We're a student group that makes and fits hands for people who have a palm and a working wrist but no fingers. I need a left-hand 3D-printed prosthetic hand, driven by the wearer's own wrist, with no batteries. It should close on odd shapes as well as pinch between thumb and index finger, and open again when the wrist comes back up. We make about twenty a year, each resized to its wearer. It has to be cheap, since we give them away.

The first wearer's palm is 70 mm wide and 33 mm thick, the wrist is 60 mm across, and the forearm is 70 mm across at 120 mm behind the wrist. The wrist goes 30 degrees up and 35 down. It gives about 4 N m in comfortable use and 5.5 N m when gripping hard. The hand should hold half a kilogram, and any fingertip should survive a 22 N push backwards. Keep it under 500 g, and no more than 150 mm back from the wrist joint, or it gets in the way of the elbow. Use is indoors at room temperature, against skin for hours.

We're a filament-printing workshop with hand tools and volunteers. We have no way to bend or form prints with heat, and we do no metalwork. Someone at the wearer's home must be able to take up slack and change a broken finger with household tools.

**Design reasoning**

**What the wrist can pay for**

The wrist is the only motor. It gives 65° of travel and at most 5.5 N m. That effort has to close five digits and hold 0.5 kg, which is 4.9 N. Where the rubber on their pads has worn off, plastic gives a friction of 0.3, so the digits must press with 4.9 / 0.3 = 16.3 N in total. The other load cases are 22 N backwards on a fingertip and the hand's own push on whatever holds it in the shell.

**1. Lines over the back of the wrist, on average 31 mm above its axis.** Bending the wrist down lengthens their way, so they pull. The last 50° of travel closes the hand, and each run is drawn 31 × 0.87 = 27 mm. A full grip puts 5500 / (5 × 31) = 35.5, say 36 N in each of the five runs. At 20 mm above the axis the pull would rise to 55 N, but the draw would fall to 17 mm. Four fingers would then get 70 mm between them, and a pinch needs an estimated 100 mm. At 31 mm they get 108 mm.

**2. A rocking bar shares the pull between fingers.** If every line were tied to one fixed point, the first finger to touch would stop the wrist. Instead, one line serves index and middle finger and another serves ring and little finger. Each slides through a U channel in a whippletree, so the two fingers of a pair balance each other. The bar rocks 30° each way, which lets one pair lead the other by 2 × 11.8 × sin 30° = 12 mm. The thumb has its own line, because it must push against the fingers.

**Turning 36 N into a grip**

**3. Each line spans its knuckle like a bowstring.** It drops behind the knuckle, turns round a guide and passes under the pin. A finger's lever grows from 8 to 14 mm as it closes. The thumb's grows from 14 to 18 mm, so it closes more slowly and pushes harder. With friction of 0.15 over about 170° of bends, 36 × e^(-0.45) leaves 23 N. That gives about 270 N mm at a finger's knuckle after its return band, against the 242 needed. I estimate 3.4 N at each finger pad and 4.3 N at the thumb's. Bare pads would then hold 0.3 × (4 × 3.4 + 4.3) = 5.4 N.

**4. Rubber bands open the digits.** Ten 5/16 in dental bands loop over hooked posts on the backs of the joints, where they can be changed without taking anything apart. Thumb, index and middle finger have 12 oz bands at the tip joint and 6.5 oz at the knuckle, so the knuckle bends first and the tip stays straight for a pinch. Ring and little finger have 6.5 oz at both joints, and curl up to take the spare line.

**5. A solid stop behind each knuckle.** A 22 N push about 90 mm ahead of the pin makes 2 N m. The segment's shoulder meets the palm's 3 mm deck 9.5 mm above the pin, so it presses with about 200 N. Over 3 × 8.4 mm that is 8 MPa. The band posts stand 0.7 mm apart there and carry only their band.

**6. Printed snap pins at every joint.** Steel bolts would be stronger, but would have to be bought in several lengths and locked. A digit's pin is 7.6 mm across in an 8 mm bore. Two thirds of its section is a solid core that carries the load, and one slim prong only latches. Index and middle finger share a long pin. Ring and little finger sit further back, with a short pin each.

**Holding on to the wearer**

**7. An arched palm with a narrow band below.** A closed floor would have to be printed under the roof and would shut the hand in. A slotted strip, 6 mm thick, screws to the rim instead. In a full grip the hand pushes on it with 5500 / 62 = 89 N. Foam on the roof and on the strip leaves 31 mm between them, so a 33 mm palm is held without play.

**8. A gauntlet printed in its final shape.** Printing it flat and bending it would save supports, but this workshop can't form prints. Rims and ears are trimmed to one plane, which lies on the bed, so the beads run along the arm. The line pull tries to lift the rear end. The rear strap, 93 mm back, would need 5500 / 93 = 59 N to hold it alone, and a front strap shares that.

**9. Slack is taken up on the forearm.** The whippletree's slider and the thumb's slider sit in a box on the gauntlet. Wood screws through its rear wall draw them back 1.8 mm a turn, over 8.6 mm. Raising the wrist the last 15° frees 31 × 0.26 = 8.1 mm, so the lines can be set taut even there. The box slides into a dovetail that is closed toward the hand, so the lines pull it against that closed end and the clip behind it carries almost nothing.

**How twenty a year get made**

There are 31 prints in 20 shapes, resized for each wearer, so moulds make no sense. All are PLA, which is stiff and prints easily, and use is at room temperature.

- Palm: stands on its rim, with breakaway supports.
- Proximal segments: lie on their undersides, so beads run from bore to bore.
- Fingertips: lie on their flat backs. Their pads are then roughened and brushed with three coats of rubber, clear of the knot's slot.
- Pins: lie on a flat cut 0.3 mm deep, so prongs bend within the layers.
- Tensioner box: stands on its rear wall, without supports.
- Swivel slider: lies on its side, so layers run from the screws into its post.
- Liners and pads: cut from self-adhesive foam, but those for the wrist ears and the gauntlet's lower rims from 1 mm self-adhesive moleskin.
- Bought: three 4 × 30 wood screws, four 4.2 × 19 tapping screws, ten bands, two 32 mm hook-and-loop straps, latex-free brush-on rubber, and 0.8 mm braided line rated at 445 N. The line runs in 2.6 mm channels through palm and digits.

**Putting it together, and getting back in**

1. Stick liner and pad into the palm. Pin each tip to its segment.
2. Pin index and middle finger to the palm, then ring, little finger and thumb. The little finger must follow the ring finger, whose pin slides in past its place.
3. Line the gauntlet and its lower rims, set its ears between the palm's, push the wrist pins out from inside and snap on the caps. Stick moleskin over the ears and the pins' heads.
4. Thread the finger lines through the whippletree and the thumb's line through its slider, load the box and fit its screws.
5. Slide the box in from the rear and push in the clip.
6. Hook on the bands, tie the lines at the tips, trim them and seal the knots with cyanoacrylate.
7. Stick the foam onto the palm band, screw the band on and thread the straps.

To change a finger, cut off its line's sealed knot and unhook its band. A small flat screwdriver through the window under the knuckle presses the barb in, and a second one levers the pin back. The little finger has to come off before the ring finger's pin can slide out. Cutting the knot costs more line than the 8.6 mm that the screws can give back, so a new line is threaded, through the whippletree and the neighbouring finger too, and its knots are sealed.

**Check against the brief**

- Hold 0.5 kg: to be tested. Bare pads would hold an estimated 5.4 N against 4.9 N at full effort. At a comfortable 4 N m it would be only about 3.8 N, so half a kilogram would take a hard grip. That is why the five pads are coated with rubber: at 4 N m they press with 3.8 / 0.3 = 12.7 N, so a friction of 4.9 / 12.7 = 0.39 will do, and dry rubber gives more. A worn coat is brushed on again.
- 22 N on a fingertip: to be tested. The knuckle stop bears 8 MPa, and I estimate 12 MPa of bending in the pin.
- Full grip of 5.5 N m: to be tested. The palm band is the weak spot. At 4 mm thick it would bear an estimated 29 MPa at its slot ends against PLA's 45, and if the hand bore on only 50 mm of it, that would near 44. It would break against the palm, so it is 6 mm thick: 44 × (4/6)² = 20 MPa. Only its end at the thumb stays at 4 mm or less, because the closed thumb needs the room. There, 14 mm from the screw, half the push bends it by 45 × 14 = 630 N mm, which I estimate at 16 MPa. Look for cracks at the slot ends and at that step.
- Wrist travel, 30° up and 35° down: met. There is no wrist stop, so the wearer's own joint sets the limit.
- Pinch, odd shapes and reopening: to be tested. A pinch uses about 100 of the 108 mm of line, and the bands must overcome friction.
- Mass under 500 g: met by estimate, at about 380 g.
- At most 150 mm behind the wrist: met, at 130 mm.
- Fit: met for the 70 mm palm, with about 74 mm between the palm's liners, and for the 70 mm forearm, with 71 mm across the lined gauntlet at 120 mm back. Not shown for the 60 mm wrist: 60.8 mm between the padded wrist ears leaves 0.4 mm a side, which a print's tolerance can use up. Measure the printed gauntlet there, and set its ears wider if it is tight.
- Household tools: met for taking up slack, with a screwdriver, once the clip is out of the middle trim screw's way. Changing a finger is to be tested, since it takes scissors, two small screwdrivers, cyanoacrylate and a new line.
- No heat forming or metalwork: met. Every printed piece comes off the printer in its final shape, and the screws are used as bought.
- Hours against the skin: to be tested. Foam lines the palm's roof and walls up to 68 mm ahead of the wrist, the palm band, and the gauntlet's roof and upper flanks. Further forward the palm is bare, and needs a longer liner if the hand touches it. The band's foam is 3 mm thick, so the palm pad is 5 mm instead of 8 to keep the fit. The bare wrist ears would leave only 1.4 mm on each side of the wrist, so they have 1 mm moleskin, not foam. So do the gauntlet's lower rims, which are as close to the arm at their front ends.
- Cheap: not costed. Filament and bought parts have to be priced before release.
- Twenty a year, each resized: not shown, as only the first wearer's size is drawn. Printing hours per hand must be added up, and the fits worked out again for each new size.

design.py (build123d, millimetres) builds the pieces and their assembly, and ends with product, the parts list, where each made piece names the folder of its shop programs. Its other words: bodies: what moves as one, the first standing still; joins: how the copies of a body hold; joints: a tree, each at 0 in the pose drawn; after: joints that move first; holds_by: the pair that keeps a setting, or hand, or load; stops: copies that meet at the end of a range; couples: gears, screws, belts and cables; springs: their two ends; cables: drawn only; order: each copy with the way it comes from, and how far; show: about six seconds of the product at work; stands: false if it is held, hung or bolted down; mounted: what a wall, door or bench holds; comes_out: pulls right out; in_place: wound, tied or threaded where it sits; carries: the load of its use; yearly: how many are made in a year; spec: the ratings, loads, sizes and flows of such a product; tools: tool points with their payload. Part 1 of 2:

FILE: design.py
import functools
import math

from build123d import *


# Pose. The palm's frame has its origin on the wrist axis, x toward the fingers and z toward the back of the hand.
WRIST_HEIGHT = 76.8
WRIST_RAISED = 15  # the tendons are just taut here; above it they hang slack, or the trim screws take them up
WRIST_HIGHEST, WRIST_STROKE = 30, 50

# Fits of printed pieces
PIVOT_PLAY, SEAT_PLAY = 0.4, 0.2  # on the diameter: where a link turns on a pin, and where the pin is keyed
SIDE_PLAY = 0.3
LEAD_IN, EDGE_R = 0.4, 0.8
THROUGH = 150

# Screws: ST4.2 (number 8) pan-head tapping screws hold the palm band, and 4 mm countersunk Pozidriv wood screws trim the lines
SCREW_D, SCREW_POINT, SCREW_HEAD_D, SCREW_HEAD_H = 4.2, 3.4, 8, 3.5
PILOT_D, PILOT_MOUTH, CLEARANCE_D = 3.3, 4.4, 4.5
WOOD_D, WOOD_PITCH, WOOD_POINT, WOOD_PILOT_D, HEAD_PROUD = 4, 1.8, 4.8, 3.2, 0.6
RECESS_R, RECESS_DEPTH = 2.3, 2.5
BAND_SCREW_L, TENSION_SCREW_L = 19, 30

# Snap pins. A solid core carries the link and bears in both cheeks; the prongs lie back from the bore and only latch.
# A wrist pin has two, which hold its cap square. A digit's pin has one, away from the load: it keeps two thirds of its section, and one push frees it.
DIGIT_BORE, WRIST_BORE = 8, 10
PIN_FLAT = 0.3  # the side that lies on the printer's bed; the link bears on the other
PIN_HEAD_T, PIN_HEAD_LIP = 2, 1.6
BARB_LAND, BARB_ROOM = 0.9, 0.3  # square barbs; the bore's last stretch, the catch, is narrower by their depth, so they spring only there
BARB_PAST = {DIGIT_BORE: 0.3, WRIST_BORE: 0.1}  # how far a barb passes its catch with the head seated; a wrist pin has the ears' side play as well
PIN_NOSE, PIN_SPLIT_W = 2.2, 1.8
PRONGS = {DIGIT_BORE: (1.2, 9.8, 0.5), WRIST_BORE: (1.8, 12.4, 0.6)}  # thickness, length and barb, for 1.2% of strain as they snap
PRONG_GAP, PRONG_BACK, CORE_SHORT, CATCH_L = 0.9, 0.3, 0.2, 2.2

# Digits. A segment's frame has its origin on the pin at its root.
FINGER_PITCH = 22.4
KNUCKLE_X = (124.8, 124.8, 118.4, 106.4)  # index, middle, ring, little
KNUCKLE_R = 9.6
LITTLE_NOSE_SHORT = 1.4  # the ring finger's pin slides in past the little finger's knuckle
THUMB_AT, THUMB_SPLAY, THUMB_DROOP = (62.5, -62.5), -135, 41
FINGER_RANGE, THUMB_RANGE = 90, 80
THUMB_PIN_LEAN = 55  # the slope of the thumb's line in a grasp
SLOT_W, TONGUE_W, TONGUE_R = 9.2, 8.4, 7.4
TONGUE_NOSE = ((1.6, -KNUCKLE_R), (8.6, -3.6))
PROXIMAL_L = 37.6
PROXIMAL_ROWS = ((8, 20.8, 14.6), (22, 19.4, 14.2), (36, 17.6, 12.8))  # x, width, height of the back
PROXIMAL_BELLY = -11
PROXIMAL_HEEL, THUMB_HEEL, HEEL_TOP = 10.1, 21.6, 6.4
THUMB_NOTCH = ((4.6, -KNUCKLE_R), (14.8, -5.2), (THUMB_HEEL, -KNUCKLE_R))  # its tongue clears the line's guide
THUMB_WIDER_ROOT, THUMB_WIDER = 5, 2.4
JOINT_GAP = 0.5
DIGIT_FULLNESS, TIP_END_FULLNESS = 3.6, 2.9
TIP_W, TIP_H, TIP_END_W, TIP_END_H = 18.6, 22.4, 16, 15
TIP_R = 10.4
TIP_SHOULDER = 25  # lean of the seam between tip and proximal segment
TIP_DROOP = 5  # of a tip's back, with the joint on its stop
TIP_BEND, TIP_BEND_R, TIP_DOME = 41, 18, 7
SHORT_TIP, LONG_TIP, THUMB_TIP = (19.5, 14), (20.5, 17), (18, 17.5)  # straight lengths before and after the bend
TIE_BAR_X, TIE_BAR_L, TIE_SLOT_L, TIE_SLOT_W = 19, 3.6, 3, 8.6
TIE_BAR_T = 6
TIP_DECK_UNDER = 2.4
TENDON_D, CHANNEL_D = 0.8, 2.6
GROOVE_W, GROOVE_FLARE = 2, 2
TUNNEL_Z, TONGUE_GROOVE_Z, LIP_R = -6.2, -6.2, 1.4
FINGER_LIP = 13  # a finger's tunnel begins this far ahead of its knuckle's pin
TUNNEL_MOUTH = 4.5  # it ends this far behind the tip's pin: the line's lever there is so short that a pinching tip stays straight

# Band posts, two at each joint. A tip's posts butt when it is straight. A knuckle's stand apart and carry only their band:
# there the tongue's shoulder butts on the front of the palm's deck, which takes the push along its layers.
POST_W, POST_R, POST_CORNER, POST_HOOK, POST_EDGE, MOAT = 5.6, 2, 0.5, 1.2, 0.6, 1.4
HOOK_GAP = 1.8
KNUCKLE_BUTT, KNUCKLE_DECK, KNUCKLE_POST_TOP, POST_GAP = 3.6, 11, 16.6, 0.7
PALM_POST_L, ROOT_POST_L, ROOT_POST_FALL = 9.6, 12, 2
TIP_BUTT, TIP_DECK = 10, 5.6
TONGUE_POST_L, TIP_POST_L = 11.2, 13
# 5/16 in dental bands, as stretched. The tips of thumb, index and middle finger have the strong ones: these curl from 3.2 N of line,
# the knuckles from 2.5 N, and the tips of ring and little finger from 1.7 N, so that those two take up the spare line in a pinch.
ELASTIC_T, LIGHT_ELASTIC_H, STRONG_ELASTIC_H = 1, 1.4, 2.4
KNUCKLE_NECK, TIP_NECK = LIGHT_ELASTIC_H + 0.2, STRONG_ELASTIC_H + 0.2

# Palm
EAR_R = 12.8
RIM_Z = -EAR_R
KNUCKLE_Z = RIM_Z + KNUCKLE_R
EAR_IN, EAR_OUT, EAR_ROOT_Z, EAR_FACET = 39.8, 47.8, 16.5, 45
PALM_REAR, PALM_STEP, PALM_FULLNESS = 11, 12.4, 8
PALM_ROWS = (  # thumb side, little side; height of the roof at the thumb side, the crown and the little side
    (-48, 48, 25.5, 36, 25.5),
    (-48.5, 48.5, 26.5, 36, 26.5),
    (-49.5, 49.5, 27.5, 36, 27.5),
    (-51, 51, 28, 36, 28),
    (-52, 52, 28.5, 36, 26.5),
    (-52, 51, 28, 35.5, 23.5),
    (-51.5, 49, 26, 34, 15.5),
    (-50, 46.5, 20.5, 28, 11),
    (-47.5, 45, 15, 20, 7.5),
    (-45, 45, 10, 12, 3),
    (-45, 45, 6.5, 7, 0),
)
ROOF_T = 7
ROOM_COVE_R = 7  # between roof and walls, under the grooves of the lines
PALM_ROOM = ((26, EAR_IN), (42, 41.5), (58, 43.5), (74, 42), (84.5, 35), (94, 22), (102.5, 0), (105, -22), (101, -36), (88, -41), (76, -41.5), (60, -42.5), (42, -41.5), (26, -EAR_IN))
THUMB_MOUND_Y, THUMB_MOUND_STEP, THUMB_MOUND_FULLNESS = -44, 6, 4
THUMB_MOUND_ROWS = (  # rear, front; height at the rear, the middle and the front
    (40, 87, 15, 24, 20),
    (43, 85, 13, 21, 18),
    (44, 82.5, 11, 18.5, 15.5),
    (44, 79.5, 9, 16, 13),
    (44, 75.5, 8, 13.5, 11),
    (44, 71, 6, 11, 9),
    (44, 66, 4, 8, 7),
)
THUMB_FORK_W, THUMB_RELIEF_TOP = 25.6, 5
BROW_R, BROW_Z = 40, 2
REAR_EDGE_R, THUMB_BLEND_R = 1.6, 6
SLOT_REAR, SLOT_TOP, SLOT_CORNER, THUMB_SLOT_FOOT = -10.8, 8, 4, 3
SNAP_WALL, SNAP_WINDOW, THUMB_SNAP_RECESS = 3, 4.4, 3.2
CHANNEL_PITCH = 12.4
GROOVE_END = -7.2  # behind a knuckle's pin
# Each line drops behind its knuckle to the underside, turns round a guide there and spans the joint like a bowstring.
# Its lever grows from 8 to 14 mm as a finger closes; the thumb's, from 14 to 18 mm, so it closes more slowly and pushes harder.
FINGER_GUIDE_X, THUMB_GUIDE_X, GUIDE_Z, GUIDE_R = -12.8, -14.7, -6.8, 2
GROOVE_STARTS = ((102, -30.5), (107, -7.5), (98, 14.5), (83, 34))
THUMB_GROOVE = ((62, -39), (69.5, -50))
THUMB_MOUTH_R, THUMB_MOAT_FLARE = 2.8, 0.3
BAND_SCREWS = ((80.4, -45.4), (74.5, 46.4), (57, 47.6), (39, 45.4))
SPARE_HOLES = ((21, 44), (88.5, 42), (98.5, 23), (108, 0), (110, -22.4), (91.5, -46.4), (58.5, -47.4), (39, -45.4), (21, -44))
SPARE_HOLE_DEPTH = 12
VENT_D, VENT_AT, SIDE_HOLES = 3.5, (65, 0), ((28, 22), (34, -5))

# Palm band: a strip of the slotted mesh, of one thickness but for a rebate at the thumb, screwed flat on the rim; the hand pushes on it to grip.
BAND_T = 6
BAND_CORNER_R, BAND_NECK_R, BAND_EDGE = 1.5, 5, 0.5
BAND_REAR, BAND_FRONT = 57.6, 74.4
BAND_NECKS = ((BAND_FRONT, -33.5), (BAND_FRONT, 38), (BAND_REAR, 4))
BAND_OUTLINE = ((85, -51), (85, -40), *BAND_NECKS[:2], (80.5, 43), (78.5, 50.5), (60, 52), (35, 49.5), (33.5, 45), (34.5, 34.5), (40, 21.5), (45, 13), (51, 5), BAND_NECKS[2], (BAND_REAR, -46), (73.5, -46), (78.5, -51))
BAND_REBATE = ((0, 2), (-20, 3.6), (-20.5, 4), (-33, 4))  # under the closed thumb's heel and the screw head beside it: x from the thumb's pin, and the thickness that is left
BAND_SEATS = (BAND_REBATE[-1][1], BAND_T, BAND_T, BAND_T)  # the thickness under each screw's head
MESH_FIRST, MESH_PITCH, MESH_COUNT, MESH_SLOT = (66, -35.8), 8, 10, (7.2, 1.6)
MESH_ROW_STARTS, MESH_NARROW_SLOT = (0, 6, 7, 8), (6, 1.8)
MESH_SHORT_SLOTS, MESH_SHORT_L = ((66, -41.8), (58, 41)), 3.6
MESH_DOTS, MESH_NOTCH = ((73, 40.4), (42, 40.2)), 1.8

# Gauntlet. Its frame has its origin on the wrist axis, and the arm along -x.
CUFF_T, CUFF_TOP, CUFF_EDGE_R = 3.2, 25.6, 1.2
CUFF_REAR, CUFF_FRONT, CUFF_EDGE = -130, -12, -19
CUFF_SECTIONS = {CUFF_REAR: (33, 18, 49.5, -24), CUFF_FRONT: (32.5, 12, 33.4, -13)}  # shoulder y, its radius, y and z of the lower edge
CUFF_RIM_T, CUFF_RIM_H, CUFF_RIM_R, CUFF_CORNER = 5, 15, 1.8, 10
CUFF_EAR_IN, CUFF_BOSS_R = 31.4, 11.6
SOLE_SLOPE, SOLE_UNDER = 5.4, 11.3  # rims and ears end on one plane, the sole, which lies on the printer's bed
CUFF_WAIST_ANGLE, CUFF_WAIST_R = 238, 10
CREASE_Y, CREASE_D, CREASE_DEPTH = 24.8, 3, 0.4
CAP_T, CAP_EDGE, CAP_FLOOR, CAP_MOUTH = 7.4, 4.6, 4.8, 13.6
DOVETAIL_HALF, DOVETAIL_H, DOVETAIL_ANGLE, DOVETAIL_LAND = 16, 6, 25, 0.8
RAIL_HALF, RAIL_REAR, RAIL_FRONT, RAIL_EDGE_R = 23.6, -128, -41, 2.4
RAIL_ROWS = ((-1.6, 0, 0), (2, 0, 0), (DOVETAIL_H, 1.6, 3))  # height over the back; how far sides and ends lean in
RAIL_RAMP = (5.5, 1)  # at the rear end: its length, and the height that is left
STRAP_X, STRAP_W, STRAP_T = (-43, -93), 32, 1.5
STRAP_SAG, STRAP_TAIL = (-31, -39), ((72, -13), (65, -21))
STRAP_SEAM_Y, STRAP_BELLY_Y, STRAP_LAP = (-6, -16), 10, (5, 0.7)
STRAP_BAR, STRAP_SLOT_W, STRAP_SLOT_L = 6, 4, 36

# Liners
LINER_T = 3
CUFF_LINER_X, CUFF_LINER_HALF = (-129.5, -20), (20, 14)
CUFF_LINER_R, CUFF_LINER_BEND, CUFF_LINER_LEGS = 13.4, 71, (22, 4)
PALM_LINER_X = (11.5, 68)
PALM_LINER_CROWN, PALM_LINER_ARC, PALM_LINER_FLAT, PALM_LINER_R, PALM_LINER_LEG = 106, 16, 5, 4, 22
PAD_T, PAD_L, PAD_FLAT = 5, 30, 3  # fitted to the wearer; it leaves 31 mm over the band's own pad, and so holds a hand of 31 to 35 mm against it
BAND_PAD = ((73.9, -39), (73.9, 39.5), (34.6, 39.5), (35.1, 34.6), (40.5, 21.8), (45.5, 13.3), (51.3, 5.6), (58.1, 4.5), (58.1, -39))
MOLESKIN_T, EAR_PAD_R = 1, 11
# The moleskin on a lower rim, cut out round the strap slots: x, and the height up the flank
RIM_PAD = ((-127, 14.5), (-127, 10.6), (-120, 2.2), (-112, 2.2), (-112, 10.6), (-74, 10.6), (-74, 2.2), (-62, 2.2), (-62, 10.6), (-24, 10.6), (-24, 4.5), (-15, 4.5), (-15, 14.5))

# Tensioner, in the gauntlet's frame
BOX_REAR, BOX_L, BOX_W, BOX_UNDER, BOX_TOP = -94, 47, 50.4, 36, 49
BOX_WALL, BOX_BACK, BOX_DIVIDER = 1.8, 3.2, 1.2
BOX_FRONT, BOX_FLOOR, BOX_CEILING = BOX_REAR + BOX_L, BOX_UNDER + BOX_WALL, BOX_TOP - BOX_WALL
SWIVEL_Y, SWIVEL_Z, SWIVEL_SCREW_PITCH = 4, 34, 9.6
THUMB_SLIDER_Y, THUMB_SLIDER_Z = -19.1, (BOX_FLOOR + BOX_CEILING) / 2
TENSION_SCREWS = [*((SWIVEL_Y + s * SWIVEL_SCREW_PITCH / 2, SWIVEL_Z) for s in (1, -1)), (THUMB_SLIDER_Y, THUMB_SLIDER_Z)]
SWIVEL_SIZE, THUMB_SLIDER_SIZE = (33, 18, 8.4), (38, 8.4, 8.8)
SLIDER_TRAVEL, SLIDER_PILOT_L = 8.6, 28  # the travel makes the lines taut with the wrist at its highest
SLIDER_X = BOX_REAR + BOX_BACK + SLIDER_TRAVEL
PIVOT_X, PIVOT_Y = 23, 1
PIVOT_D, PIVOT_AHEAD, PIVOT_HORN_R, PIVOT_ROOT_R = 12, 2, 1, 1.5  # the post stands ahead of the knife edge, so that its notch takes little of it
TREE_W, TREE_T, TREE_FRONT, TREE_SHOULDER, TREE_REAR, TREE_R = 34, 8, 8, -3, -14, 3
TREE_EYE, TREE_EYE_X, TREE_EYE_EDGE, TREE_RING = 15, 1, 1.1, 2.4
KNIFE_R, KNIFE_ANGLE, TREE_SWING = 1.2, 25, 30  # one pair of fingers can lead the other by 12 mm of line
TREE_LOOP_X, TREE_LOOP_Y, TREE_LOOP_Z, TREE_LOOP_R, TREE_CHANNEL_D, TREE_MOUTH_D = 3.5, 11.8, 3.2, 2.3, 2.2, 3.5
SLIDER_EYE_X, SLIDER_NOSE_STEP = 33.2, 1.2
CLIP_REAR, CLIP_T, CLIP_BAR, CLIP_GAP_HALF = -130, 5, 9, 11.8
CLIP_ROOT_R, CLIP_SLIM_L, CLIP_RAMP, CLIP_NOSE = 2.4, 21, (3, 2), 1
CLIP_TONGUE_ROWS = ((1, 4.8, 5.4), (9, 8.6, 11), (29, 8.6, 11), (33, 5.8, 8.6))  # from the clip's rear edge, width, height
# The barbs have a ramp each way: the clip pulls out by its tongue, to free the box and the screw behind the tongue.
CLIP_BARB_X, CLIP_BARB, CLIP_BARB_L, CLIP_BARB_BACK = -97.4, 0.7, 3, 1.5

HAND = Pos(0, 0, WRIST_HEIGHT)
ARM = HAND * Rot(0, WRIST_RAISED, 0)
SOLE = Rot(0, -SOLE_SLOPE, 0) * Pos(0, 0, -SOLE_UNDER)
FINGER_Y = [(k - 1.5) * FINGER_PITCH for k in range(4)]
THUMB_FORK = Pos(*THUMB_AT, KNUCKLE_Z) * Rot(0, 0, THUMB_SPLAY)
ROOTS = [*(Pos(x, y, KNUCKLE_Z) for x, y in zip(KNUCKLE_X, FINGER_Y)), THUMB_FORK * Rot(0, THUMB_DROOP, 0)]
MIDDLE = Pos(PROXIMAL_L, 0, 0) * Rot(0, TIP_DROOP, 0)
KNUCKLE_HALF = 2 * FINGER_PITCH
# Each pin's grip, and the length of the catch at its end
SHORT_GRIP = ((FINGER_PITCH + SLOT_W) / 2 + SNAP_WALL, CATCH_L)
LONG_GRIP = (SHORT_GRIP[0] + FINGER_PITCH, CATCH_L)
WRIST_GRIP = (EAR_OUT + SIDE_PLAY + CAP_FLOOR - CUFF_EAR_IN, CAP_FLOOR)
THUMB_GRIP = (THUMB_FORK_W - THUMB_SNAP_RECESS, CATCH_L)
# A pin's frame has its origin on the outer face of its head, the shank along y, its prongs toward +x or -x, and its flat toward -z.
LONG_PIN_AT = Pos(KNUCKLE_X[0], -KNUCKLE_HALF, KNUCKLE_Z) * Rot(0, 90, 0)
SHORT_PINS_AT = [root * Pos(0, FINGER_PITCH / 2, 0) * Rot(180, 90, 0) for root in ROOTS[2:4]]
THUMB_PIN_AT = THUMB_FORK * Rot(0, THUMB_PIN_LEAN, 0) * Pos(0, THUMB_FORK_W / 2, 0) * Rot(180, 90, 0)
WRIST_PIN_AT = Pos(0, CUFF_EAR_IN, 0) * Rot(0, 90, 0)
WRIST_SIDES = [Rot(0, 0, 0), Rot(180, 0, 0)]
GUIDES = [*(root * Pos(FINGER_GUIDE_X, 0, GUIDE_Z) for root in ROOTS[:4]), THUMB_FORK * Pos(THUMB_GUIDE_X, 0, GUIDE_Z)]
FROM_FLOOR = (Align.CENTER, Align.CENTER, Align.MIN)
FROM_REAR = (Align.MIN, Align.CENTER, Align.CENTER)
REAR_FACE = Plane((0, 0, 0), x_dir=(0, 1, 0), z_dir=(-1, 0, 0))


def polar(radius, angle):
    return Vector(radius, 0).rotate(Axis.Z, angle)


def across(y):
    """The side view's plane at y: sketch x and z on it; it looks toward -y."""
    return Plane.XZ.offset(-y)


def outline(plane, *points):
    """A polygon on a plane, facing the way the plane does."""
    face = Face(Wire.make_polygon([Vector(*p) for p in points]))
    return plane * (face if face.normal_at().Z > 0 else -face)


def side_cut(points, width, at=Location(), mode=Mode.SUBTRACT):
    """A polygon of the side view, extruded evenly to both sides."""
    extrude(at * outline(Plane.XZ, *points), width / 2, both=True, mode=mode)


def squircle(angle, fullness):
    c, s = math.cos(angle), math.sin(angle)
    r = (abs(c) ** fullness + abs(s) ** fullness) ** (-1 / fullness)
    return r * c, r * s


def oval(plane, width, height, fullness, count=24):
    """A digit's section, between an ellipse and a rectangle."""
    spots = [squircle(2 * math.pi * k / count + math.pi / 2, fullness) for k in range(count)]
    edge = Edge.make_spline([Vector(u * width / 2, v * height / 2) for u, v in spots], periodic=True, parameters=list(range(count + 1)))
    return plane * Face(Wire([edge]))


def camber(u, left, crown, right):
    return crown + u * (right - left) / 2 + u * u * ((left + right) / 2 - crown)


def arch(plane, start, end, heights, fullness, count=28):
    """A section of the palm: upright sides on the rim's plane, round shoulders and a cambered roof."""
    spots = [squircle(math.pi * k / count, fullness) for k in range(count + 1)]
    points = [Vector((start + end + u * (end - start)) / 2, RIM_Z + v * (camber(u, *heights) - RIM_Z)) for u, v in spots]
    return plane * Face(Wire([Edge.make_spline(points, parameters=list(range(count + 1))), Edge.make_line(points[-1], points[0])]))


def ribbon(plane, corners, thickness):
    """The section of a bent sheet along its middle line, whose corners are (point, radius)."""
    sides = []
    for shift in (thickness / 2, -thickness / 2):
        ways = [(b - a).normalized() for (a, _), (b, _) in zip(corners, corners[1:])]
        lefts = [Vector(-w.Y, w.X) for w in ways]
        here, edges = corners[0][0] + lefts[0] * shift, []
        for k, (corner, radius) in enumerate(corners[1:-1]):
            reach = radius * math.tan(math.radians(ways[k].get_angle(ways[k + 1])) / 2)
            start, end = corner - ways[k] * reach + lefts[k] * shift, corner + ways[k + 1] * reach + lefts[k + 1] * shift
            edges += [Edge.make_line(here, start), Edge.make_tangent_arc(start, ways[k], end)]
            here = end
        sides.append([*edges, Edge.make_line(here, corners[-1][0] + lefts[-1] * shift)])
    ends = [Edge.make_line(sides[0][k] @ u, sides[1][k] @ u) for k, u in ((-1, 1), (0, 0))]
    return plane * Face(Wire([*sides[0], ends[0], *sides[1][::-1], ends[1]]))


# ---------------------------------------------------------------- pins

def snap_pin(bore, grip, catch, *sides):
    """A pivot pin with a keyed head, a split end and a barbed prong on each of sides; grip runs from the head's outer face to the face that a barb catches."""
    r, shoulder = (bore - PIVOT_PLAY) / 2, grip + BARB_PAST[bore]
    thick, length, barb = PRONGS[bore]
    neck, root = r - barb - SEAT_PLAY / 2, shoulder - length
    core = neck - thick - PRONG_GAP
    with BuildPart() as pin:
        with BuildSketch(across(0)):
            Rectangle(2 * (r + PIN_HEAD_LIP), 2 * r + SEAT_PLAY)
        extrude(amount=-PIN_HEAD_T)
        with BuildSketch(across(0)):
            Circle(r)
        extrude(amount=catch + SIDE_PLAY - grip)
        with BuildSketch(across(0)):
            Circle(neck)
        extrude(amount=-shoulder)
        for y, wide, high in ((shoulder, r, neck - 0.1), (shoulder + BARB_LAND, r, neck - 0.1), (grip + PIN_NOSE, neck - 0.1, neck - 0.3)):
            left, right = (wide if side in sides else high for side in (-1, 1))
            with BuildSketch(across(y)):
                with Locations(((right - left) / 2, 0)):
                    Ellipse((right + left) / 2, high)
        loft(ruled=True)
        # the split steps aside round the core
        with BuildSketch():
            with Locations((0, grip - CORE_SHORT)):
                Rectangle(PIN_SPLIT_W, 2 * PIN_NOSE, align=(Align.CENTER, Align.MIN))
            for side in sides:
                with Locations((side * (core + PRONG_GAP) / 2, grip - CORE_SHORT)):
                    Rectangle(core + PRONG_GAP, PRONG_GAP, align=(Align.CENTER, Align.MIN))
                with Locations((side * (core + PRONG_GAP / 2), root + (length + LEAD_IN) / 2)):
                    SlotOverall(length + LEAD_IN, PRONG_GAP, rotation=90)
                if len(sides) == 2:  # flat backs
                    add(outline(Plane.XY, *((side * x, y) for x, y in ((r + 0.1, root), (r - PRONG_BACK, root + 1), (r - PRONG_BACK, grip - 1), (r + 0.1, grip - 1)))))
        extrude(amount=bore, both=True, mode=Mode.SUBTRACT)
        if len(sides) == 1:  # a lone prong is as slim as the neck all along, so that the link's bore never reaches it
            with BuildSketch(across(root + PRONG_GAP)):
                with Locations((sides[0] * (core + PRONG_GAP / 2 + r), 0)):
                    Rectangle(2 * r, bore)
                Circle(neck, mode=Mode.SUBTRACT)
            extrude(amount=PRONG_GAP + 1 - length, mode=Mode.SUBTRACT)
        with Locations((0, 0, PIN_FLAT - r)):
            Box(THROUGH, THROUGH, THROUGH, align=FROM_FLOOR, mode=Mode.INTERSECT)
    return pin.part


@functools.cache
def pin_seat(bore, grip, catch, way_in, barb_room):
    """What a snap pin needs cut: the head's key recess, its push fit in the cheeks, and the recess for the barbs."""
    r, barb = (bore - PIVOT_PLAY) / 2, PRONGS[bore][2]
    with BuildPart() as seat:
        with BuildSketch(across(PIN_HEAD_T)):
            with Locations((0, PIN_FLAT - r - SEAT_PLAY / 2)):
                Rectangle(bore + 2 * PIN_HEAD_LIP, bore - PIN_FLAT, align=(Align.CENTER, Align.MIN))
        extrude(amount=PIN_HEAD_T + way_in)
        with BuildSketch(across(PIN_HEAD_T)):
            Circle(r + SEAT_PLAY / 2)
        extrude(amount=PIN_HEAD_T + catch - grip)
        with BuildSketch(across(0)):
            Circle(r - barb)
        extrude(amount=-grip)
        if barb_room:
            with BuildSketch(across(grip)):
                Circle(r + BARB_ROOM)
            extrude(amount=-barb_room)
    return seat.part


def tip_grip(wider):
    return TIP_W + wider - PIN_NOSE - 2 * SIDE_PLAY, CATCH_L


def tip_pin_at(wider):
    return Pos(0, (TIP_W + wider) / 2 - SIDE_PLAY, 0) * Rot(180, -90, 0)


def make_fingertip_pin():
    return snap_pin(DIGIT_BORE, *tip_grip(0), -1)


def make_thumb_tip_pin():
    return snap_pin(DIGIT_BORE, *tip_grip(THUMB_WIDER), -1)


def make_long_knuckle_pin():
    return snap_pin(DIGIT_BORE, *LONG_GRIP, 1)


def make_short_knuckle_pin():
    return snap_pin(DIGIT_BORE, *SHORT_GRIP, -1)


def make_thumb_knuckle_pin():
    return snap_pin(DIGIT_BORE, *THUMB_GRIP, 1)


def make_wrist_pin():
    return snap_pin(WRIST_BORE, *WRIST_GRIP, 1, -1)


def make_wrist_cap():
    with BuildPart() as cap:
        Cylinder(EAR_R, CAP_T, align=FROM_FLOOR)
        fillet(cap.edges().sort_by(Axis.Z)[-1], CAP_EDGE)
        with Locations((0, 0, CAP_T)):
            CounterBoreHole((WRIST_BORE - PIVOT_PLAY) / 2 - PRONGS[WRIST_BORE][2], CAP_MOUTH / 2, CAP_T - CAP_FLOOR)
        chamfer(cap.edges().group_by(Axis.Z)[0], LEAD_IN)
    return cap.part


# ---------------------------------------------------------------- digits

def post_plan(z, butt, reach, grow=0):
    """A post from above, or grown to its moat: flat where it butts, round at the end that the band pulls on."""
    with BuildSketch() as plan:
        with Locations((butt + reach / 2, 0)):
            Rectangle(abs(reach), POST_W + 2 * grow)
        fillet(plan.vertices().group_by(Axis.X)[-1 if reach > 0 else 0], POST_R + grow)
        if not grow:
            chamfer(plan.vertices().group_by(Axis.X)[0 if reach > 0 else -1], POST_CORNER)
    return Pos(0, 0, z) * plan.sketch.face()


@functools.cache
def band_post(butt, reach, deck, neck_h, top, fall=0):
    """A post that reaches from butt along x, undercut at its far end so that the band stays on."""
    neck = reach - math.copysign(POST_HOOK, reach)
    levels = ((deck - 0.5, neck), (deck + neck_h, neck), (deck + neck_h + POST_HOOK, reach), (top, reach))
    with BuildPart() as post:
        loft([post_plan(z, butt, length) for z, length in levels], ruled=True)
        if fall:
            side_cut([(butt, top), (butt + reach, top - fall), (butt + reach, top)], SLOT_W)
        chamfer(post.faces().sort_by(Axis.Z)[-1].edges(), POST_EDGE)
    return post.part


def shoulder_line(radius, top):
    """The leaning seam at a middle joint, about its pin: where it leaves the circle, and where it reaches the height top."""
    start = polar(radius, 180 - TIP_SHOULDER)
    return (start.X, start.Y), (start.X + (top - start.Y) * math.tan(math.radians(TIP_SHOULDER)), top)


def proximal(wider_root, wider_end, heel, lip, notch=()):
    clear, fork = KNUCKLE_R + JOINT_GAP, TIP_R + JOINT_GAP
    ahead = lambda x, z: tuple((MIDDLE * Pos(x, 0, z)).position)[::2]
    seam = [ahead(-fork, fork * math.tan(math.radians(TIP_SHOULDER / 2))), ahead(*shoulder_line(fork, KNUCKLE_POST_TOP)[1])]
    toe = (ahead(-fork, -TIP_R)[0], -KNUCKLE_R)
    with BuildPart() as link:
        for k, (x, width, back) in enumerate(PROXIMAL_ROWS):
            plane = Plane.YZ.offset(x).shift_origin((x, 0, (back + PROXIMAL_BELLY) / 2))
            add(oval(plane, width + wider_root + (wider_end - wider_root) * k / 2, back - PROXIMAL_BELLY, DIGIT_FULLNESS))
        loft()
        side_cut([(heel, -KNUCKLE_R), toe, *seam, (clear, KNUCKLE_POST_TOP), (clear, HEEL_TOP)], THROUGH, mode=Mode.INTERSECT)
        # rear tongue, which turns in the palm, and whose shoulder is the back stop
        with BuildSketch(Plane.XZ):
            Circle(TONGUE_R)
            Polygon((0, -TONGUE_R), (KNUCKLE_BUTT, -KNUCKLE_R), (heel + 1, -KNUCKLE_R), (heel + 1, KNUCKLE_DECK), (KNUCKLE_BUTT, KNUCKLE_DECK),
                    (KNUCKLE_BUTT, TONGUE_R + LEAD_IN), (KNUCKLE_BUTT - 1, TONGUE_R), (0, TONGUE_R), align=None)
        extrude(amount=TONGUE_W / 2, both=True)
        if notch:
            side_cut(notch, TONGUE_W)
        # front tongue, which the tip's fork straddles
        side_cut([toe, *((PROXIMAL_L + x, z) for x, z in TONGUE_NOSE), ahead(TIP_BUTT, TIP_DECK_UNDER + 1), ahead(TIP_BUTT, TIP_DECK), ahead(-fork - 1, TIP_DECK)], TONGUE_W, mode=Mode.ADD)
        # band posts
        extrude(post_plan(KNUCKLE_DECK, KNUCKLE_BUTT, ROOT_POST_L + HOOK_GAP, MOAT), KNUCKLE_R, mode=Mode.SUBTRACT)
        add(band_post(KNUCKLE_BUTT, ROOT_POST_L, KNUCKLE_DECK, KNUCKLE_NECK, KNUCKLE_POST_TOP, ROOT_POST_FALL))
        add(MIDDLE * band_post(TIP_BUTT, -TONGUE_POST_L, TIP_DECK, TIP_NECK, TIP_R))
        # the tendon's way: a groove under each tongue, and between them the tunnel, whose floor ends in round lips
        roof, floor, mouth = TUNNEL_Z + CHANNEL_D / 2 + 0.2, TUNNEL_Z - CHANNEL_D / 2 + 0.1, PROXIMAL_L - TUNNEL_MOUTH
        with BuildSketch(Plane.XZ):
            for x, way in ((lip, -1), (mouth, 1)):
                corners = ((-LIP_R, roof), (0, roof), (CHANNEL_D, TONGUE_GROOVE_Z), (PROXIMAL_L, TONGUE_GROOVE_Z), (PROXIMAL_L, PROXIMAL_BELLY), (0, PROXIMAL_BELLY), (0, floor - LIP_R), (-LIP_R, floor - LIP_R))
                add(outline(Plane.XY, *((x + way * u, z) for u, z in corners)))
                with Locations((x - way * LIP_R, floor - LIP_R)):
                    Circle(LIP_R, mode=Mode.SUBTRACT)
        extrude(amount=CHANNEL_D / 2 + 0.2, both=True, mode=Mode.SUBTRACT)
        with BuildSketch(Plane.YZ.offset(lip)):
            with Locations((0, TUNNEL_Z)):
                Circle(CHANNEL_D / 2)
        extrude(amount=mouth - lip, mode=Mode.SUBTRACT)
        with Locations(*(Plane((x, side * TONGUE_W / 2, 0), z_dir=(0, side, 0)) for x in (0, PROXIMAL_L) for side in (1, -1))):
            CounterSinkHole(DIGIT_BORE / 2, DIGIT_BORE / 2 + LEAD_IN, TONGUE_W, 90)
    return link.part


def make_finger_proximal():
    return proximal(0, 0, PROXIMAL_HEEL, FINGER_LIP)


def make_thumb_proximal():
    return proximal(THUMB_WIDER_ROOT, THUMB_WIDER, THUMB_HEEL, THUMB_HEEL, THUMB_NOTCH)


def tip_plane(run, straight):
    """The section plane of a tip at that distance along its bent middle line."""
    bend = min(max(math.degrees((run - straight) / TIP_BEND_R), 0), TIP_BEND)
    beyond = run - straight - TIP_BEND_R * math.radians(bend)
    return Plane(Pos(straight, 0, -TIP_BEND_R) * Rot(0, bend, 0) * Pos(beyond, 0, TIP_BEND_R) * Plane.YZ.location)


def fingertip(straight, pad, wider=0, count=16):
    first, last = -TIP_R - 1, straight + TIP_BEND_R * math.radians(TIP_BEND) + pad
    seam_foot, seam_top = shoulder_line(TIP_R, TIP_R)
    with BuildPart() as tip:
        for k in range(count + 1):
            run = first + (last - first) * k / count
            slim = max(run - straight, 0) / (last - straight)
            slim = slim * slim * (2.4 - 1.4 * slim)
            width, height, fullness = (a + (b - a) * slim for a, b in ((TIP_W, TIP_END_W), (TIP_H, TIP_END_H), (DIGIT_FULLNESS, TIP_END_FULLNESS)))
            add(oval(tip_plane(run, straight), width + wider, height, fullness))
        for angle in (22, 42, 60, 74, 84):  # the domed end
            shrink, rise, _ = polar(1, angle)
            add(oval(tip_plane(last + TIP_DOME * rise, straight), (TIP_END_W + wider) * shrink ** 0.8 * (1 - rise / 20), TIP_END_H * shrink * (1 - rise / 12), TIP_END_FULLNESS - rise / 2))
        loft()
        # flat back, round fork ends and the leaning shoulder
        with BuildSketch(Plane.XZ):
            Circle(TIP_R)
            Polygon(seam_top, seam_foot, (0, -TIP_R), (TIE_BAR_X + TIE_BAR_L, -TIP_R), (TIE_BAR_X + TIE_BAR_L + TIP_H, -TIP_R - 1.5 * TIP_H), (THROUGH, -THROUGH), (THROUGH, TIP_R), align=None)
        extrude(amount=TIP_W, both=True, mode=Mode.INTERSECT)
        # fork, the knot's pocket over the tie bar, and the slot ahead of it
        pocket_end, pocket_floor = TIE_BAR_X + TIE_BAR_L + TIE_SLOT_L, TIE_BAR_T - TIP_R - 1
        with BuildSketch(Plane.XZ):
            Polygon((-TIP_H, TIP_H), (-TIP_H, -TIP_H), (TIE_BAR_X + 1, -TIP_H), (TIE_BAR_X + 1, pocket_floor), (pocket_end, pocket_floor), (pocket_end, -4),
                    (TIE_BAR_X, TIP_DECK_UNDER), (TIP_BUTT, TIP_DECK_UNDER), (TIP_BUTT, TIP_H), align=None)
            with Locations((TIE_BAR_X, -TIP_R)):
                RectangleRounded(TIE_BAR_L, TIE_BAR_T, EDGE_R, align=Align.MIN, mode=Mode.SUBTRACT)
        extrude(amount=SLOT_W / 2, both=True, mode=Mode.SUBTRACT)
        with BuildSketch(Plane((pocket_end - TIE_SLOT_L / 2, 0, pocket_floor))):
            SlotOverall(TIE_SLOT_W, TIE_SLOT_L, rotation=90)
        extrude(amount=-TIP_H, mode=Mode.SUBTRACT)
        extrude(post_plan(TIP_DECK, TIP_BUTT, TIP_POST_L + HOOK_GAP, (SLOT_W - POST_W) / 2), TIP_R, mode=Mode.SUBTRACT)
        add(band_post(TIP_BUTT, TIP_POST_L, TIP_DECK, TIP_NECK, TIP_R))
        add(tip_pin_at(wider) * pin_seat(DIGIT_BORE, *tip_grip(wider), 2, 4), mode=Mode.SUBTRACT)
    return tip.part


def make_short_fingertip():
    return fingertip(*SHORT_TIP)


def make_long_fingertip():
    return fingertip(*LONG_TIP)


def make_thumb_tip():
    return fingertip(*THUMB_TIP, THUMB_WIDER)


def band_ends(butt, behind, ahead, deck, neck_h):
    """Where a band bears on the necks of its two posts."""
    z = deck + neck_h / 2
    return (butt - behind + POST_HOOK, 0, z), (butt + ahead - POST_HOOK, 0, z)


KNUCKLE_BAND = band_ends(KNUCKLE_BUTT, PALM_POST_L, ROOT_POST_L, KNUCKLE_DECK, KNUCKLE_NECK)
TIP_BAND = band_ends(TIP_BUTT, TONGUE_POST_L, TIP_POST_L, TIP_DECK, TIP_NECK)


def elastic(rear, front, height):
    with BuildPart() as band:
        with BuildSketch(Plane.XY.offset(rear[2])):
            with Locations(((rear[0] + front[0]) / 2, 0)):
                RectangleRounded(front[0] - rear[0] + 2 * ELASTIC_T, POST_W + 2 * ELASTIC_T, POST_R + ELASTIC_T)
                RectangleRounded(front[0] - rear[0], POST_W, POST_R, mode=Mode.SUBTRACT)
        extrude(amount=height / 2, both=True)
    return band.part


def make_knuckle_elastic():
    return elastic(*KNUCKLE_BAND, LIGHT_ELASTIC_H)


def make_tip_elastic():
    return elastic(*TIP_BAND, STRONG_ELASTIC_H)


def make_light_tip_elastic():
    return elastic(*TIP_BAND, LIGHT_ELASTIC_H)


# ---------------------------------------------------------------- palm

@functools.cache
def palm_skin():
    with BuildPart() as skin:
        loft([arch(Plane.YZ.offset(PALM_REAR + k * PALM_STEP), y0, y1, heights, PALM_FULLNESS) for k, (y0, y1, *heights) in enumerate(PALM_ROWS)])
    return skin.part


def on_roof(x, y):
    """The point of the roof's outer face, and its normal."""
    return max(palm_skin().find_intersection_points(Axis((x, y, 0), (0, 0, 1))), key=lambda hit: hit[0].Z)


def in_roof(x, y):
    """The point half way through the roof."""
    return on_roof(x, y)[0] - Vector(0, 0, ROOF_T / 2)


@functools.cache
def channel(digit):
    """A tendon's way through the roof: from the rear edge to where it surfaces, and last the end of its open groove."""
    if digit == 4:
        first, (surfaces, last), ease = -2 * CHANNEL_PITCH, THUMB_GROOVE, 3
    else:
        first, surfaces, last, ease = (digit - 1) * CHANNEL_PITCH, GROOVE_STARTS[digit], (KNUCKLE_X[digit] + GROOVE_END, FINGER_Y[digit]), 1
    start = PALM_REAR + 0.1
    return [*(in_roof(start + (surfaces[0] - start) * k / 6, first + (surfaces[1] - first) * (k / 6) ** ease) for k in range(7)), in_roof(*last)]


def channel_path(digit):
    """The middle line of a tendon's buried channel."""
    *buried, last = channel(digit)
    return Edge.make_spline([buried[0] - Vector(1, 0, 0), *buried[1:-1], buried[-1] + (last - buried[-1]).normalized() / 2])


def round_corner(corner, before, after, radius):
    """The arc that turns from one direction into the other."""
    reach = radius * math.tan(math.radians(before.get_angle(after)) / 2)
    return Edge.make_tangent_arc(corner - before * reach, before, corner + after * reach)


@functools.cache
def drop_path(digit):
    """The middle line of a tendon's way out of its groove, down through the knuckle block and round the guide."""
    surfaces, last = channel(digit)[-2:]
    bend, way = GUIDE_R + CHANNEL_D / 2, (last - surfaces).normalized()
    foot, out = ((GUIDES[digit] * Pos(x, 0, -bend)).position for x in (-bend, bend))
    brink = (last if digit == 4 else surfaces + way * (foot.X - surfaces.X) / way.X) + Vector(0, 0, LEAD_IN)
    down = (foot - brink).normalized()
    top, bottom = round_corner(brink, way, down, bend), round_corner(foot, down, (out - foot).normalized(), bend)
    return [top, Edge.make_line(top @ 1, bottom @ 0), bottom, Edge.make_line(bottom @ 1, out)]


def nose():
    """All that lies ahead of a knuckle in the side view: it is round about its pin below, and more gently curved above."""
    brow, far = (KNUCKLE_R - BROW_R, BROW_Z + BROW_R), 2 * BROW_R
    with BuildSketch(Plane.XZ) as ahead:
        with BuildLine():
            Polyline(brow, (brow[0], far), (far, far), (far, -far), (0, -far), (0, -KNUCKLE_R))
            CenterArc((0, 0), KNUCKLE_R, -90, 90)
            Line((KNUCKLE_R, 0), (KNUCKLE_R, BROW_Z))
            CenterArc((brow[0], BROW_Z), BROW_R, 0, 90)
        make_face()
    return ahead.sketch


def thumb_trim():
    """What comes off the thumb's mound to leave a round-nosed fork, whose rear cheek stands free under it."""
    cheek, side = -THUMB_FORK_W / 2, min(row[0] for row in PALM_ROWS) - 0.2
    with BuildPart() as trim:
        extrude(THUMB_FORK * nose(), THROUGH / 2, both=True)
        relief = outline(Plane.YZ, (cheek, -EAR_R), (cheek, THUMB_RELIEF_TOP), (2 * cheek, THUMB_RELIEF_TOP - cheek), (2 * cheek, -EAR_R))
        extrude(THUMB_FORK * relief, EAR_R, both=True)
        with Locations((THUMB_AT[0], side, 0)):
            Box(THROUGH, THROUGH, THROUGH, align=(Align.CENTER, Align.MAX, Align.CENTER), mode=Mode.INTERSECT)
    return trim.part


def palm_room():
    with BuildPart() as room:
        with BuildSketch(Plane.XY.offset(RIM_Z - 1)):
            with BuildLine():
                Spline(*PALM_ROOM, tangents=((1, 0), (-1, 0)))
                Polyline(PALM_ROOM[-1], (0, PALM_ROOM[-1][1]), (0, PALM_ROOM[0][1]), PALM_ROOM[0])
            make_face()
        extrude(amount=THROUGH, dir=(0, 0, 1))
        add(Pos(-0.5, 0, -ROOF_T) * palm_skin(), mode=Mode.INTERSECT)
        fillet(room.faces().sort_by(Axis.Z)[-1].edges().sort_by(Axis.X)[1:], ROOM_COVE_R)
    return room.part


def tendon_way(digit):
    """Cuts one tendon's channel in the roof, its open groove, and the way down to its guide."""
    *buried, last = channel(digit)
    way, path = (last - buried[-1]).normalized(), channel_path(digit)
    sweep(Face(Wire.make_circle(CHANNEL_D / 2, Plane(path @ 0, z_dir=path % 0))), path, mode=Mode.SUBTRACT)
    middle = (buried[-1] + last) / 2
    up = way.cross(on_roof(middle.X, middle.Y)[1]).cross(way).normalized()
    sections = []
    for height, width in ((-CHANNEL_D / 2, GROOVE_W), (ROOF_T, GROOVE_W + GROOVE_FLARE)):
        with BuildSketch(Plane(middle + up * height, x_dir=way, z_dir=up)) as groove:
            SlotCenterToCenter((last - buried[-1]).length, width)
        sections.append(groove.sketch)
    loft(sections, mode=Mode.SUBTRACT)
    drop = drop_path(digit)
    sweep(Face(Wire.make_circle(CHANNEL_D / 2, Plane(drop[0] @ 0, z_dir=drop[0] % 0))), Wire(drop), mode=Mode.SUBTRACT)
    with Locations(Plane(buried[0] - Vector(0.2, 0, 0), z_dir=(1, 0, 0))):
        Cone(CHANNEL_D / 2 + 0.8, CHANNEL_D / 2 - 0.4, 1.6, align=FROM_FLOOR, mode=Mode.SUBTRACT)

def make_palm():
    with BuildPart() as palm:
        add(palm_skin())
        fillet(palm.faces().sort_by(Axis.X)[0].edges().sort_by(Axis.Z)[-1], REAR_EDGE_R)
        # the thumb's mound, blended into the side
        loft([arch(across(THUMB_MOUND_Y - k * THUMB_MOUND_STEP), rear, front, heights, THUMB_MOUND_FULLNESS) for k, (rear, front, *heights) in enumerate(THUMB_MOUND_ROWS)])
        fillet(palm.edges().sort_by_distance((THUMB_AT[0], THUMB_MOUND_Y, THUMB_MOUND_ROWS[0][3]))[0], THUMB_BLEND_R)
        add(thumb_trim(), mode=Mode.SUBTRACT)
        # stepped row of knuckles
        extrude(ROOTS[0] * nose(), THROUGH, both=True, mode=Mode.SUBTRACT)
        for root, short in zip(ROOTS[2:4], (0, LITTLE_NOSE_SHORT)):
            extrude(root * Pos(-short, -FINGER_PITCH / 2, 0) * nose(), THROUGH, dir=(0, 1, 0), mode=Mode.SUBTRACT)
        for digit in range(5):
            tendon_way(digit)
        with Locations(on_roof(*THUMB_GROOVE[1])[0]):  # a dished mouth where the thumb's tendon dives in
            Sphere(THUMB_MOUTH_R, mode=Mode.SUBTRACT)
        add(palm_room(), mode=Mode.SUBTRACT)
        # wrist ears, with a facet that rises from the rim
        with BuildSketch(across(EAR_OUT), across(-EAR_IN)):
            Circle(EAR_R)
            Polygon(tuple(polar(EAR_R, 270 - EAR_FACET))[:2], (RIM_Z * math.tan(math.radians(EAR_FACET / 2)), RIM_Z), (PALM_REAR + 2, RIM_Z), (PALM_REAR + 2, EAR_ROOT_Z), tuple(polar(EAR_R, 104))[:2], align=None)
        extrude(amount=EAR_OUT - EAR_IN)
        with Locations(*(side * across(EAR_IN).location for side in WRIST_SIDES)):
            CounterSinkHole(WRIST_BORE / 2, WRIST_BORE / 2 + LEAD_IN, EAR_R, 90)
        # the bores close under a flat bridge, which prints without support
        (eave, rise, _), ridge = polar(WRIST_BORE / 2, 45), WRIST_BORE / 2 * math.tan(math.pi / 8)
        side_cut([(0, 0), (eave, rise), (ridge, WRIST_BORE / 2), (-ridge, WRIST_BORE / 2), (-eave, rise)], THROUGH)
        # slots for the tongues, each under a deck with its band post in a moat
        for root, (foot, flare) in zip(ROOTS, [(SLOT_REAR + 1, 0)] * 4 + [(THUMB_SLOT_FOOT, THUMB_MOAT_FLARE)]):
            side_cut([(foot, -2 * EAR_R), (SLOT_REAR, -SLOT_CORNER), (SLOT_REAR, SLOT_TOP - SLOT_CORNER), (SLOT_REAR + SLOT_CORNER, SLOT_TOP), (KNUCKLE_BUTT, SLOT_TOP),
                      (KNUCKLE_BUTT, 2 * EAR_R), (2 * EAR_R, 2 * EAR_R), (2 * EAR_R, -2 * EAR_R)], SLOT_W, root)
            loft([root * post_plan(KNUCKLE_DECK + up, KNUCKLE_BUTT, -PALM_POST_L - HOOK_GAP - up * flare, MOAT) for up in (0, EAR_R)], ruled=True, mode=Mode.SUBTRACT)
            add(root * band_post(KNUCKLE_BUTT - POST_GAP, POST_GAP - PALM_POST_L, KNUCKLE_DECK, KNUCKLE_NECK, KNUCKLE_POST_TOP))
        # pin seats; each barb faces a window from below, where one blade presses it in and another levers the nose back
        for at, grip in ((LONG_PIN_AT, LONG_GRIP), *((place, SHORT_GRIP) for place in SHORT_PINS_AT)):
            add(at * pin_seat(DIGIT_BORE, *grip, 4, 0), mode=Mode.SUBTRACT)
            with Locations((at * Pos(0, grip[0] + SNAP_WINDOW / 2, 0)).position + Vector(0, 0, DIGIT_BORE / 2 + BARB_ROOM)):
                Box(DIGIT_BORE, SNAP_WINDOW, 2 * EAR_R, align=(Align.CENTER, Align.CENTER, Align.MAX), mode=Mode.SUBTRACT)
        add(THUMB_PIN_AT * pin_seat(DIGIT_BORE, *THUMB_GRIP, 6, THUMB_SNAP_RECESS + 0.2), mode=Mode.SUBTRACT)
        # screw holes of the full mesh in the rim, and lacing holes through roof and side
        for holes, depth in ((BAND_SCREWS, BAND_SCREW_L - min(BAND_SEATS) + 2), (SPARE_HOLES, SPARE_HOLE_DEPTH)):
            with Locations(*((x, y, RIM_Z) for x, y in holes)):
                Cylinder(PILOT_D / 2, depth, align=FROM_FLOOR, mode=Mode.SUBTRACT)
                with Locations((0, 0, depth)):  # a tapered end needs no support
                    Cone(PILOT_D / 2, 0.5, PILOT_D / 2, align=FROM_FLOOR, mode=Mode.SUBTRACT)
        with Locations(*((x, y, RIM_Z) for x, y in BAND_SCREWS)):
            Cone(PILOT_MOUTH / 2, 0, PILOT_MOUTH / 2, align=FROM_FLOOR, mode=Mode.SUBTRACT)
        with Locations(VENT_AT):
            Cylinder(VENT_D / 2, THROUGH, mode=Mode.SUBTRACT)
        with BuildSketch(across(ROOF_T - EAR_IN)):
            with Locations(*SIDE_HOLES):
                Circle(VENT_D / 2)
        extrude(amount=ROOF_T + EAR_R, mode=Mode.SUBTRACT)
    return palm.part


def make_palm_band():
    """Its face toward the hand lies on z = 0."""
    row, column = lambda i: MESH_FIRST[0] - i * MESH_PITCH, lambda j: MESH_FIRST[1] + j * MESH_PITCH
    with BuildPart() as band:
        with BuildSketch() as plan:
            Polygon(*BAND_OUTLINE, align=None)
            for corner in BAND_OUTLINE:
                fillet(plan.vertices().sort_by_distance(corner)[0], BAND_NECK_R if corner in BAND_NECKS else BAND_CORNER_R)
        extrude(amount=BAND_T, dir=(0, 0, -1))
        chamfer(band.edges().group_by(Axis.Z)[-1], BAND_EDGE)
        side_cut([*((x, -t) for x, t in BAND_REBATE), *((x, -EAR_R) for x, _ in BAND_REBATE[::-1])], THUMB_FORK_W + 1, Pos(0, 0, -KNUCKLE_Z) * THUMB_FORK)
        # slots that alternate across and along, the notches that the next rows leave, and screw holes
        with BuildSketch():
            for i, start in enumerate(MESH_ROW_STARTS):
                for j in range(start, MESH_COUNT):
                    along = (i + j) % 2
                    with Locations((row(i), column(j))):
                        SlotOverall(*(MESH_SLOT if along or j >= MESH_ROW_STARTS[1] else MESH_NARROW_SLOT), rotation=90 * along)
            with Locations(*((row(i) - 1, column(MESH_ROW_STARTS[i] - 1)) for i in (2, 3))):
                SlotOverall(MESH_SLOT[0] + 2, MESH_SLOT[1])
            beyond = MESH_NARROW_SLOT[0] / 2 - MESH_NOTCH
            for x, end in ((BAND_FRONT + beyond, MESH_COUNT), (BAND_REAR - beyond, MESH_ROW_STARTS[1] - 1)):
                with Locations(*((x, column(j)) for j in range(1, end, 2))):
                    SlotOverall(*MESH_NARROW_SLOT)
            with Locations(*MESH_SHORT_SLOTS):
                SlotOverall(MESH_SHORT_L, MESH_SLOT[1], rotation=90)
            for places, diameter in ((MESH_DOTS, MESH_SLOT[1]), (BAND_SCREWS, CLEARANCE_D)):
                with Locations(*places):
                    Circle(diameter / 2)
        extrude(amount=THROUGH, both=True, mode=Mode.SUBTRACT)
    return band.part


def make_palm_liner():
    """Its origin is on the crown of its outer face, at the rear edge."""
    crown, corner, half = PALM_LINER_CROWN + LINER_T / 2, PALM_LINER_R + LINER_T / 2, math.radians(PALM_LINER_ARC)
    reach = corner * math.tan(math.pi / 4 - half / 2)
    peak = Vector(0, crown / math.cos(half) - crown - LINER_T / 2)
    shoulder = peak + polar(crown * math.tan(half) + PALM_LINER_FLAT + reach, -PALM_LINER_ARC)
    right = [(shoulder, corner), (shoulder - Vector(0, reach + PALM_LINER_LEG), 0)]
    with BuildPart() as liner:
        section = ribbon(Plane.YZ, [*((Vector(-p.X, p.Y), r) for p, r in right[::-1]), (peak, crown), *right], LINER_T)
        extrude(section, PALM_LINER_X[1] - PALM_LINER_X[0], dir=(1, 0, 0))
    return liner.part


def make_palm_pad():
    """Its origin is on the crown of its outer face, at the rear edge."""
    crown, half = PALM_LINER_CROWN - PAD_T / 2, math.radians(PALM_LINER_ARC)
    peak = Vector(0, crown / math.cos(half) - crown - PAD_T / 2)
    end = peak + polar(crown * math.tan(half) + PAD_FLAT, -PALM_LINER_ARC)
    with BuildPart() as pad:
        extrude(ribbon(Plane.YZ, [(Vector(-end.X, end.Y), 0), (peak, crown), (end, 0)], PAD_T), PAD_L, dir=(1, 0, 0))
    return pad.part


def make_band_pad():
    """Its underside, which sticks to the palm band, lies on z = 0."""
    with BuildPart() as pad:
        with BuildSketch():
            Polygon(*BAND_PAD, align=None)
        extrude(amount=LINER_T, dir=(0, 0, 1))
    return pad.part


# ---------------------------------------------------------------- gauntlet

def cuff_at(x):
    """Shoulder corner, its radius and lower edge of the gauntlet's wall at x, on the wall's middle line."""
    share = (x - CUFF_REAR) / (CUFF_FRONT - CUFF_REAR)
    shoulder, radius, y, z = (a + (b - a) * share for a, b in zip(*CUFF_SECTIONS.values()))
    return Vector(shoulder, CUFF_TOP - CUFF_T / 2), radius, Vector(y, z)


def on_flank(x, side, up, out):
    """A point of the section at x: up the flank from its lower edge, and out from the middle of the thick rim."""
    shoulder, _, edge = cuff_at(x)
    way = (shoulder - edge).normalized()
    point = edge + way * up + Vector(way.Y, -way.X) * (out + (CUFF_RIM_T - CUFF_T) / 2 - 0.2)
    return Vector(side * point.X, point.Y)


def cuff_rim(side):
    """The thick bar along a flank's lower edge, rounded all over but at its front end."""
    corners = ((0, -CUFF_RIM_T / 2), (0, CUFF_RIM_T / 2), (CUFF_RIM_H, CUFF_RIM_T / 2), (CUFF_RIM_H, -CUFF_RIM_T / 2))
    with BuildPart() as rim:
        loft([outline(Plane.YZ.offset(x), *(on_flank(x, side, *corner) for corner in corners)) for x in CUFF_SECTIONS], ruled=True)
        rear = rim.faces().sort_by(Axis.X)[0].edges().sort_by(Axis.Z)
        fillet(rear[0], CUFF_CORNER)
        fillet(rim.edges().sort_by_distance(rear[-1].center())[0], CUFF_RIM_T / 2)
        fillet(rim.faces().sort_by(SortBy.AREA)[-2:].edges().sort_by(Axis.X)[:-2], CUFF_RIM_R)
    return rim.part


def cuff_ear(side):
    """The plate round a wrist pin, with a round edge toward the wrist."""
    with BuildPart() as ear:
        with BuildSketch(across(side * CUFF_EAR_IN)):
            Circle(EAR_R)
            Polygon(tuple(polar(EAR_R, 99))[:2], (CUFF_FRONT - 2, EAR_R - 2.2), (CUFF_FRONT - 2, -EAR_R), (0, -EAR_R), align=None)
        extrude(amount=-side * CUFF_RIM_T)
        fillet(ear.faces().sort_by_distance((0, 0, 0))[0].edges().sort_by(Axis.X)[1:], CUFF_EDGE_R)
    return ear.part


def dovetail(x, play, height):
    """The dovetail's section at x, up to that height over the slot's floor; upright lands blunt both ends of each flank."""
    low, high = DOVETAIL_LAND, DOVETAIL_H - DOVETAIL_LAND
    half = lambda z: DOVETAIL_HALF - play + (high - min(max(z, low), high)) * math.tan(math.radians(DOVETAIL_ANGLE))
    levels = sorted({0, low, min(high, height), height})
    return outline(Plane.YZ.offset(x), *((side * half(z), CUFF_TOP + z) for side in (1, -1) for z in levels[::side]))


def rear_ramp(x, top, length, left):
    """Slopes off the rear end of what stands on the gauntlet's back."""
    side_cut([(x, CUFF_TOP + left), (x + length, CUFF_TOP + top), (x, CUFF_TOP + top)], THROUGH)
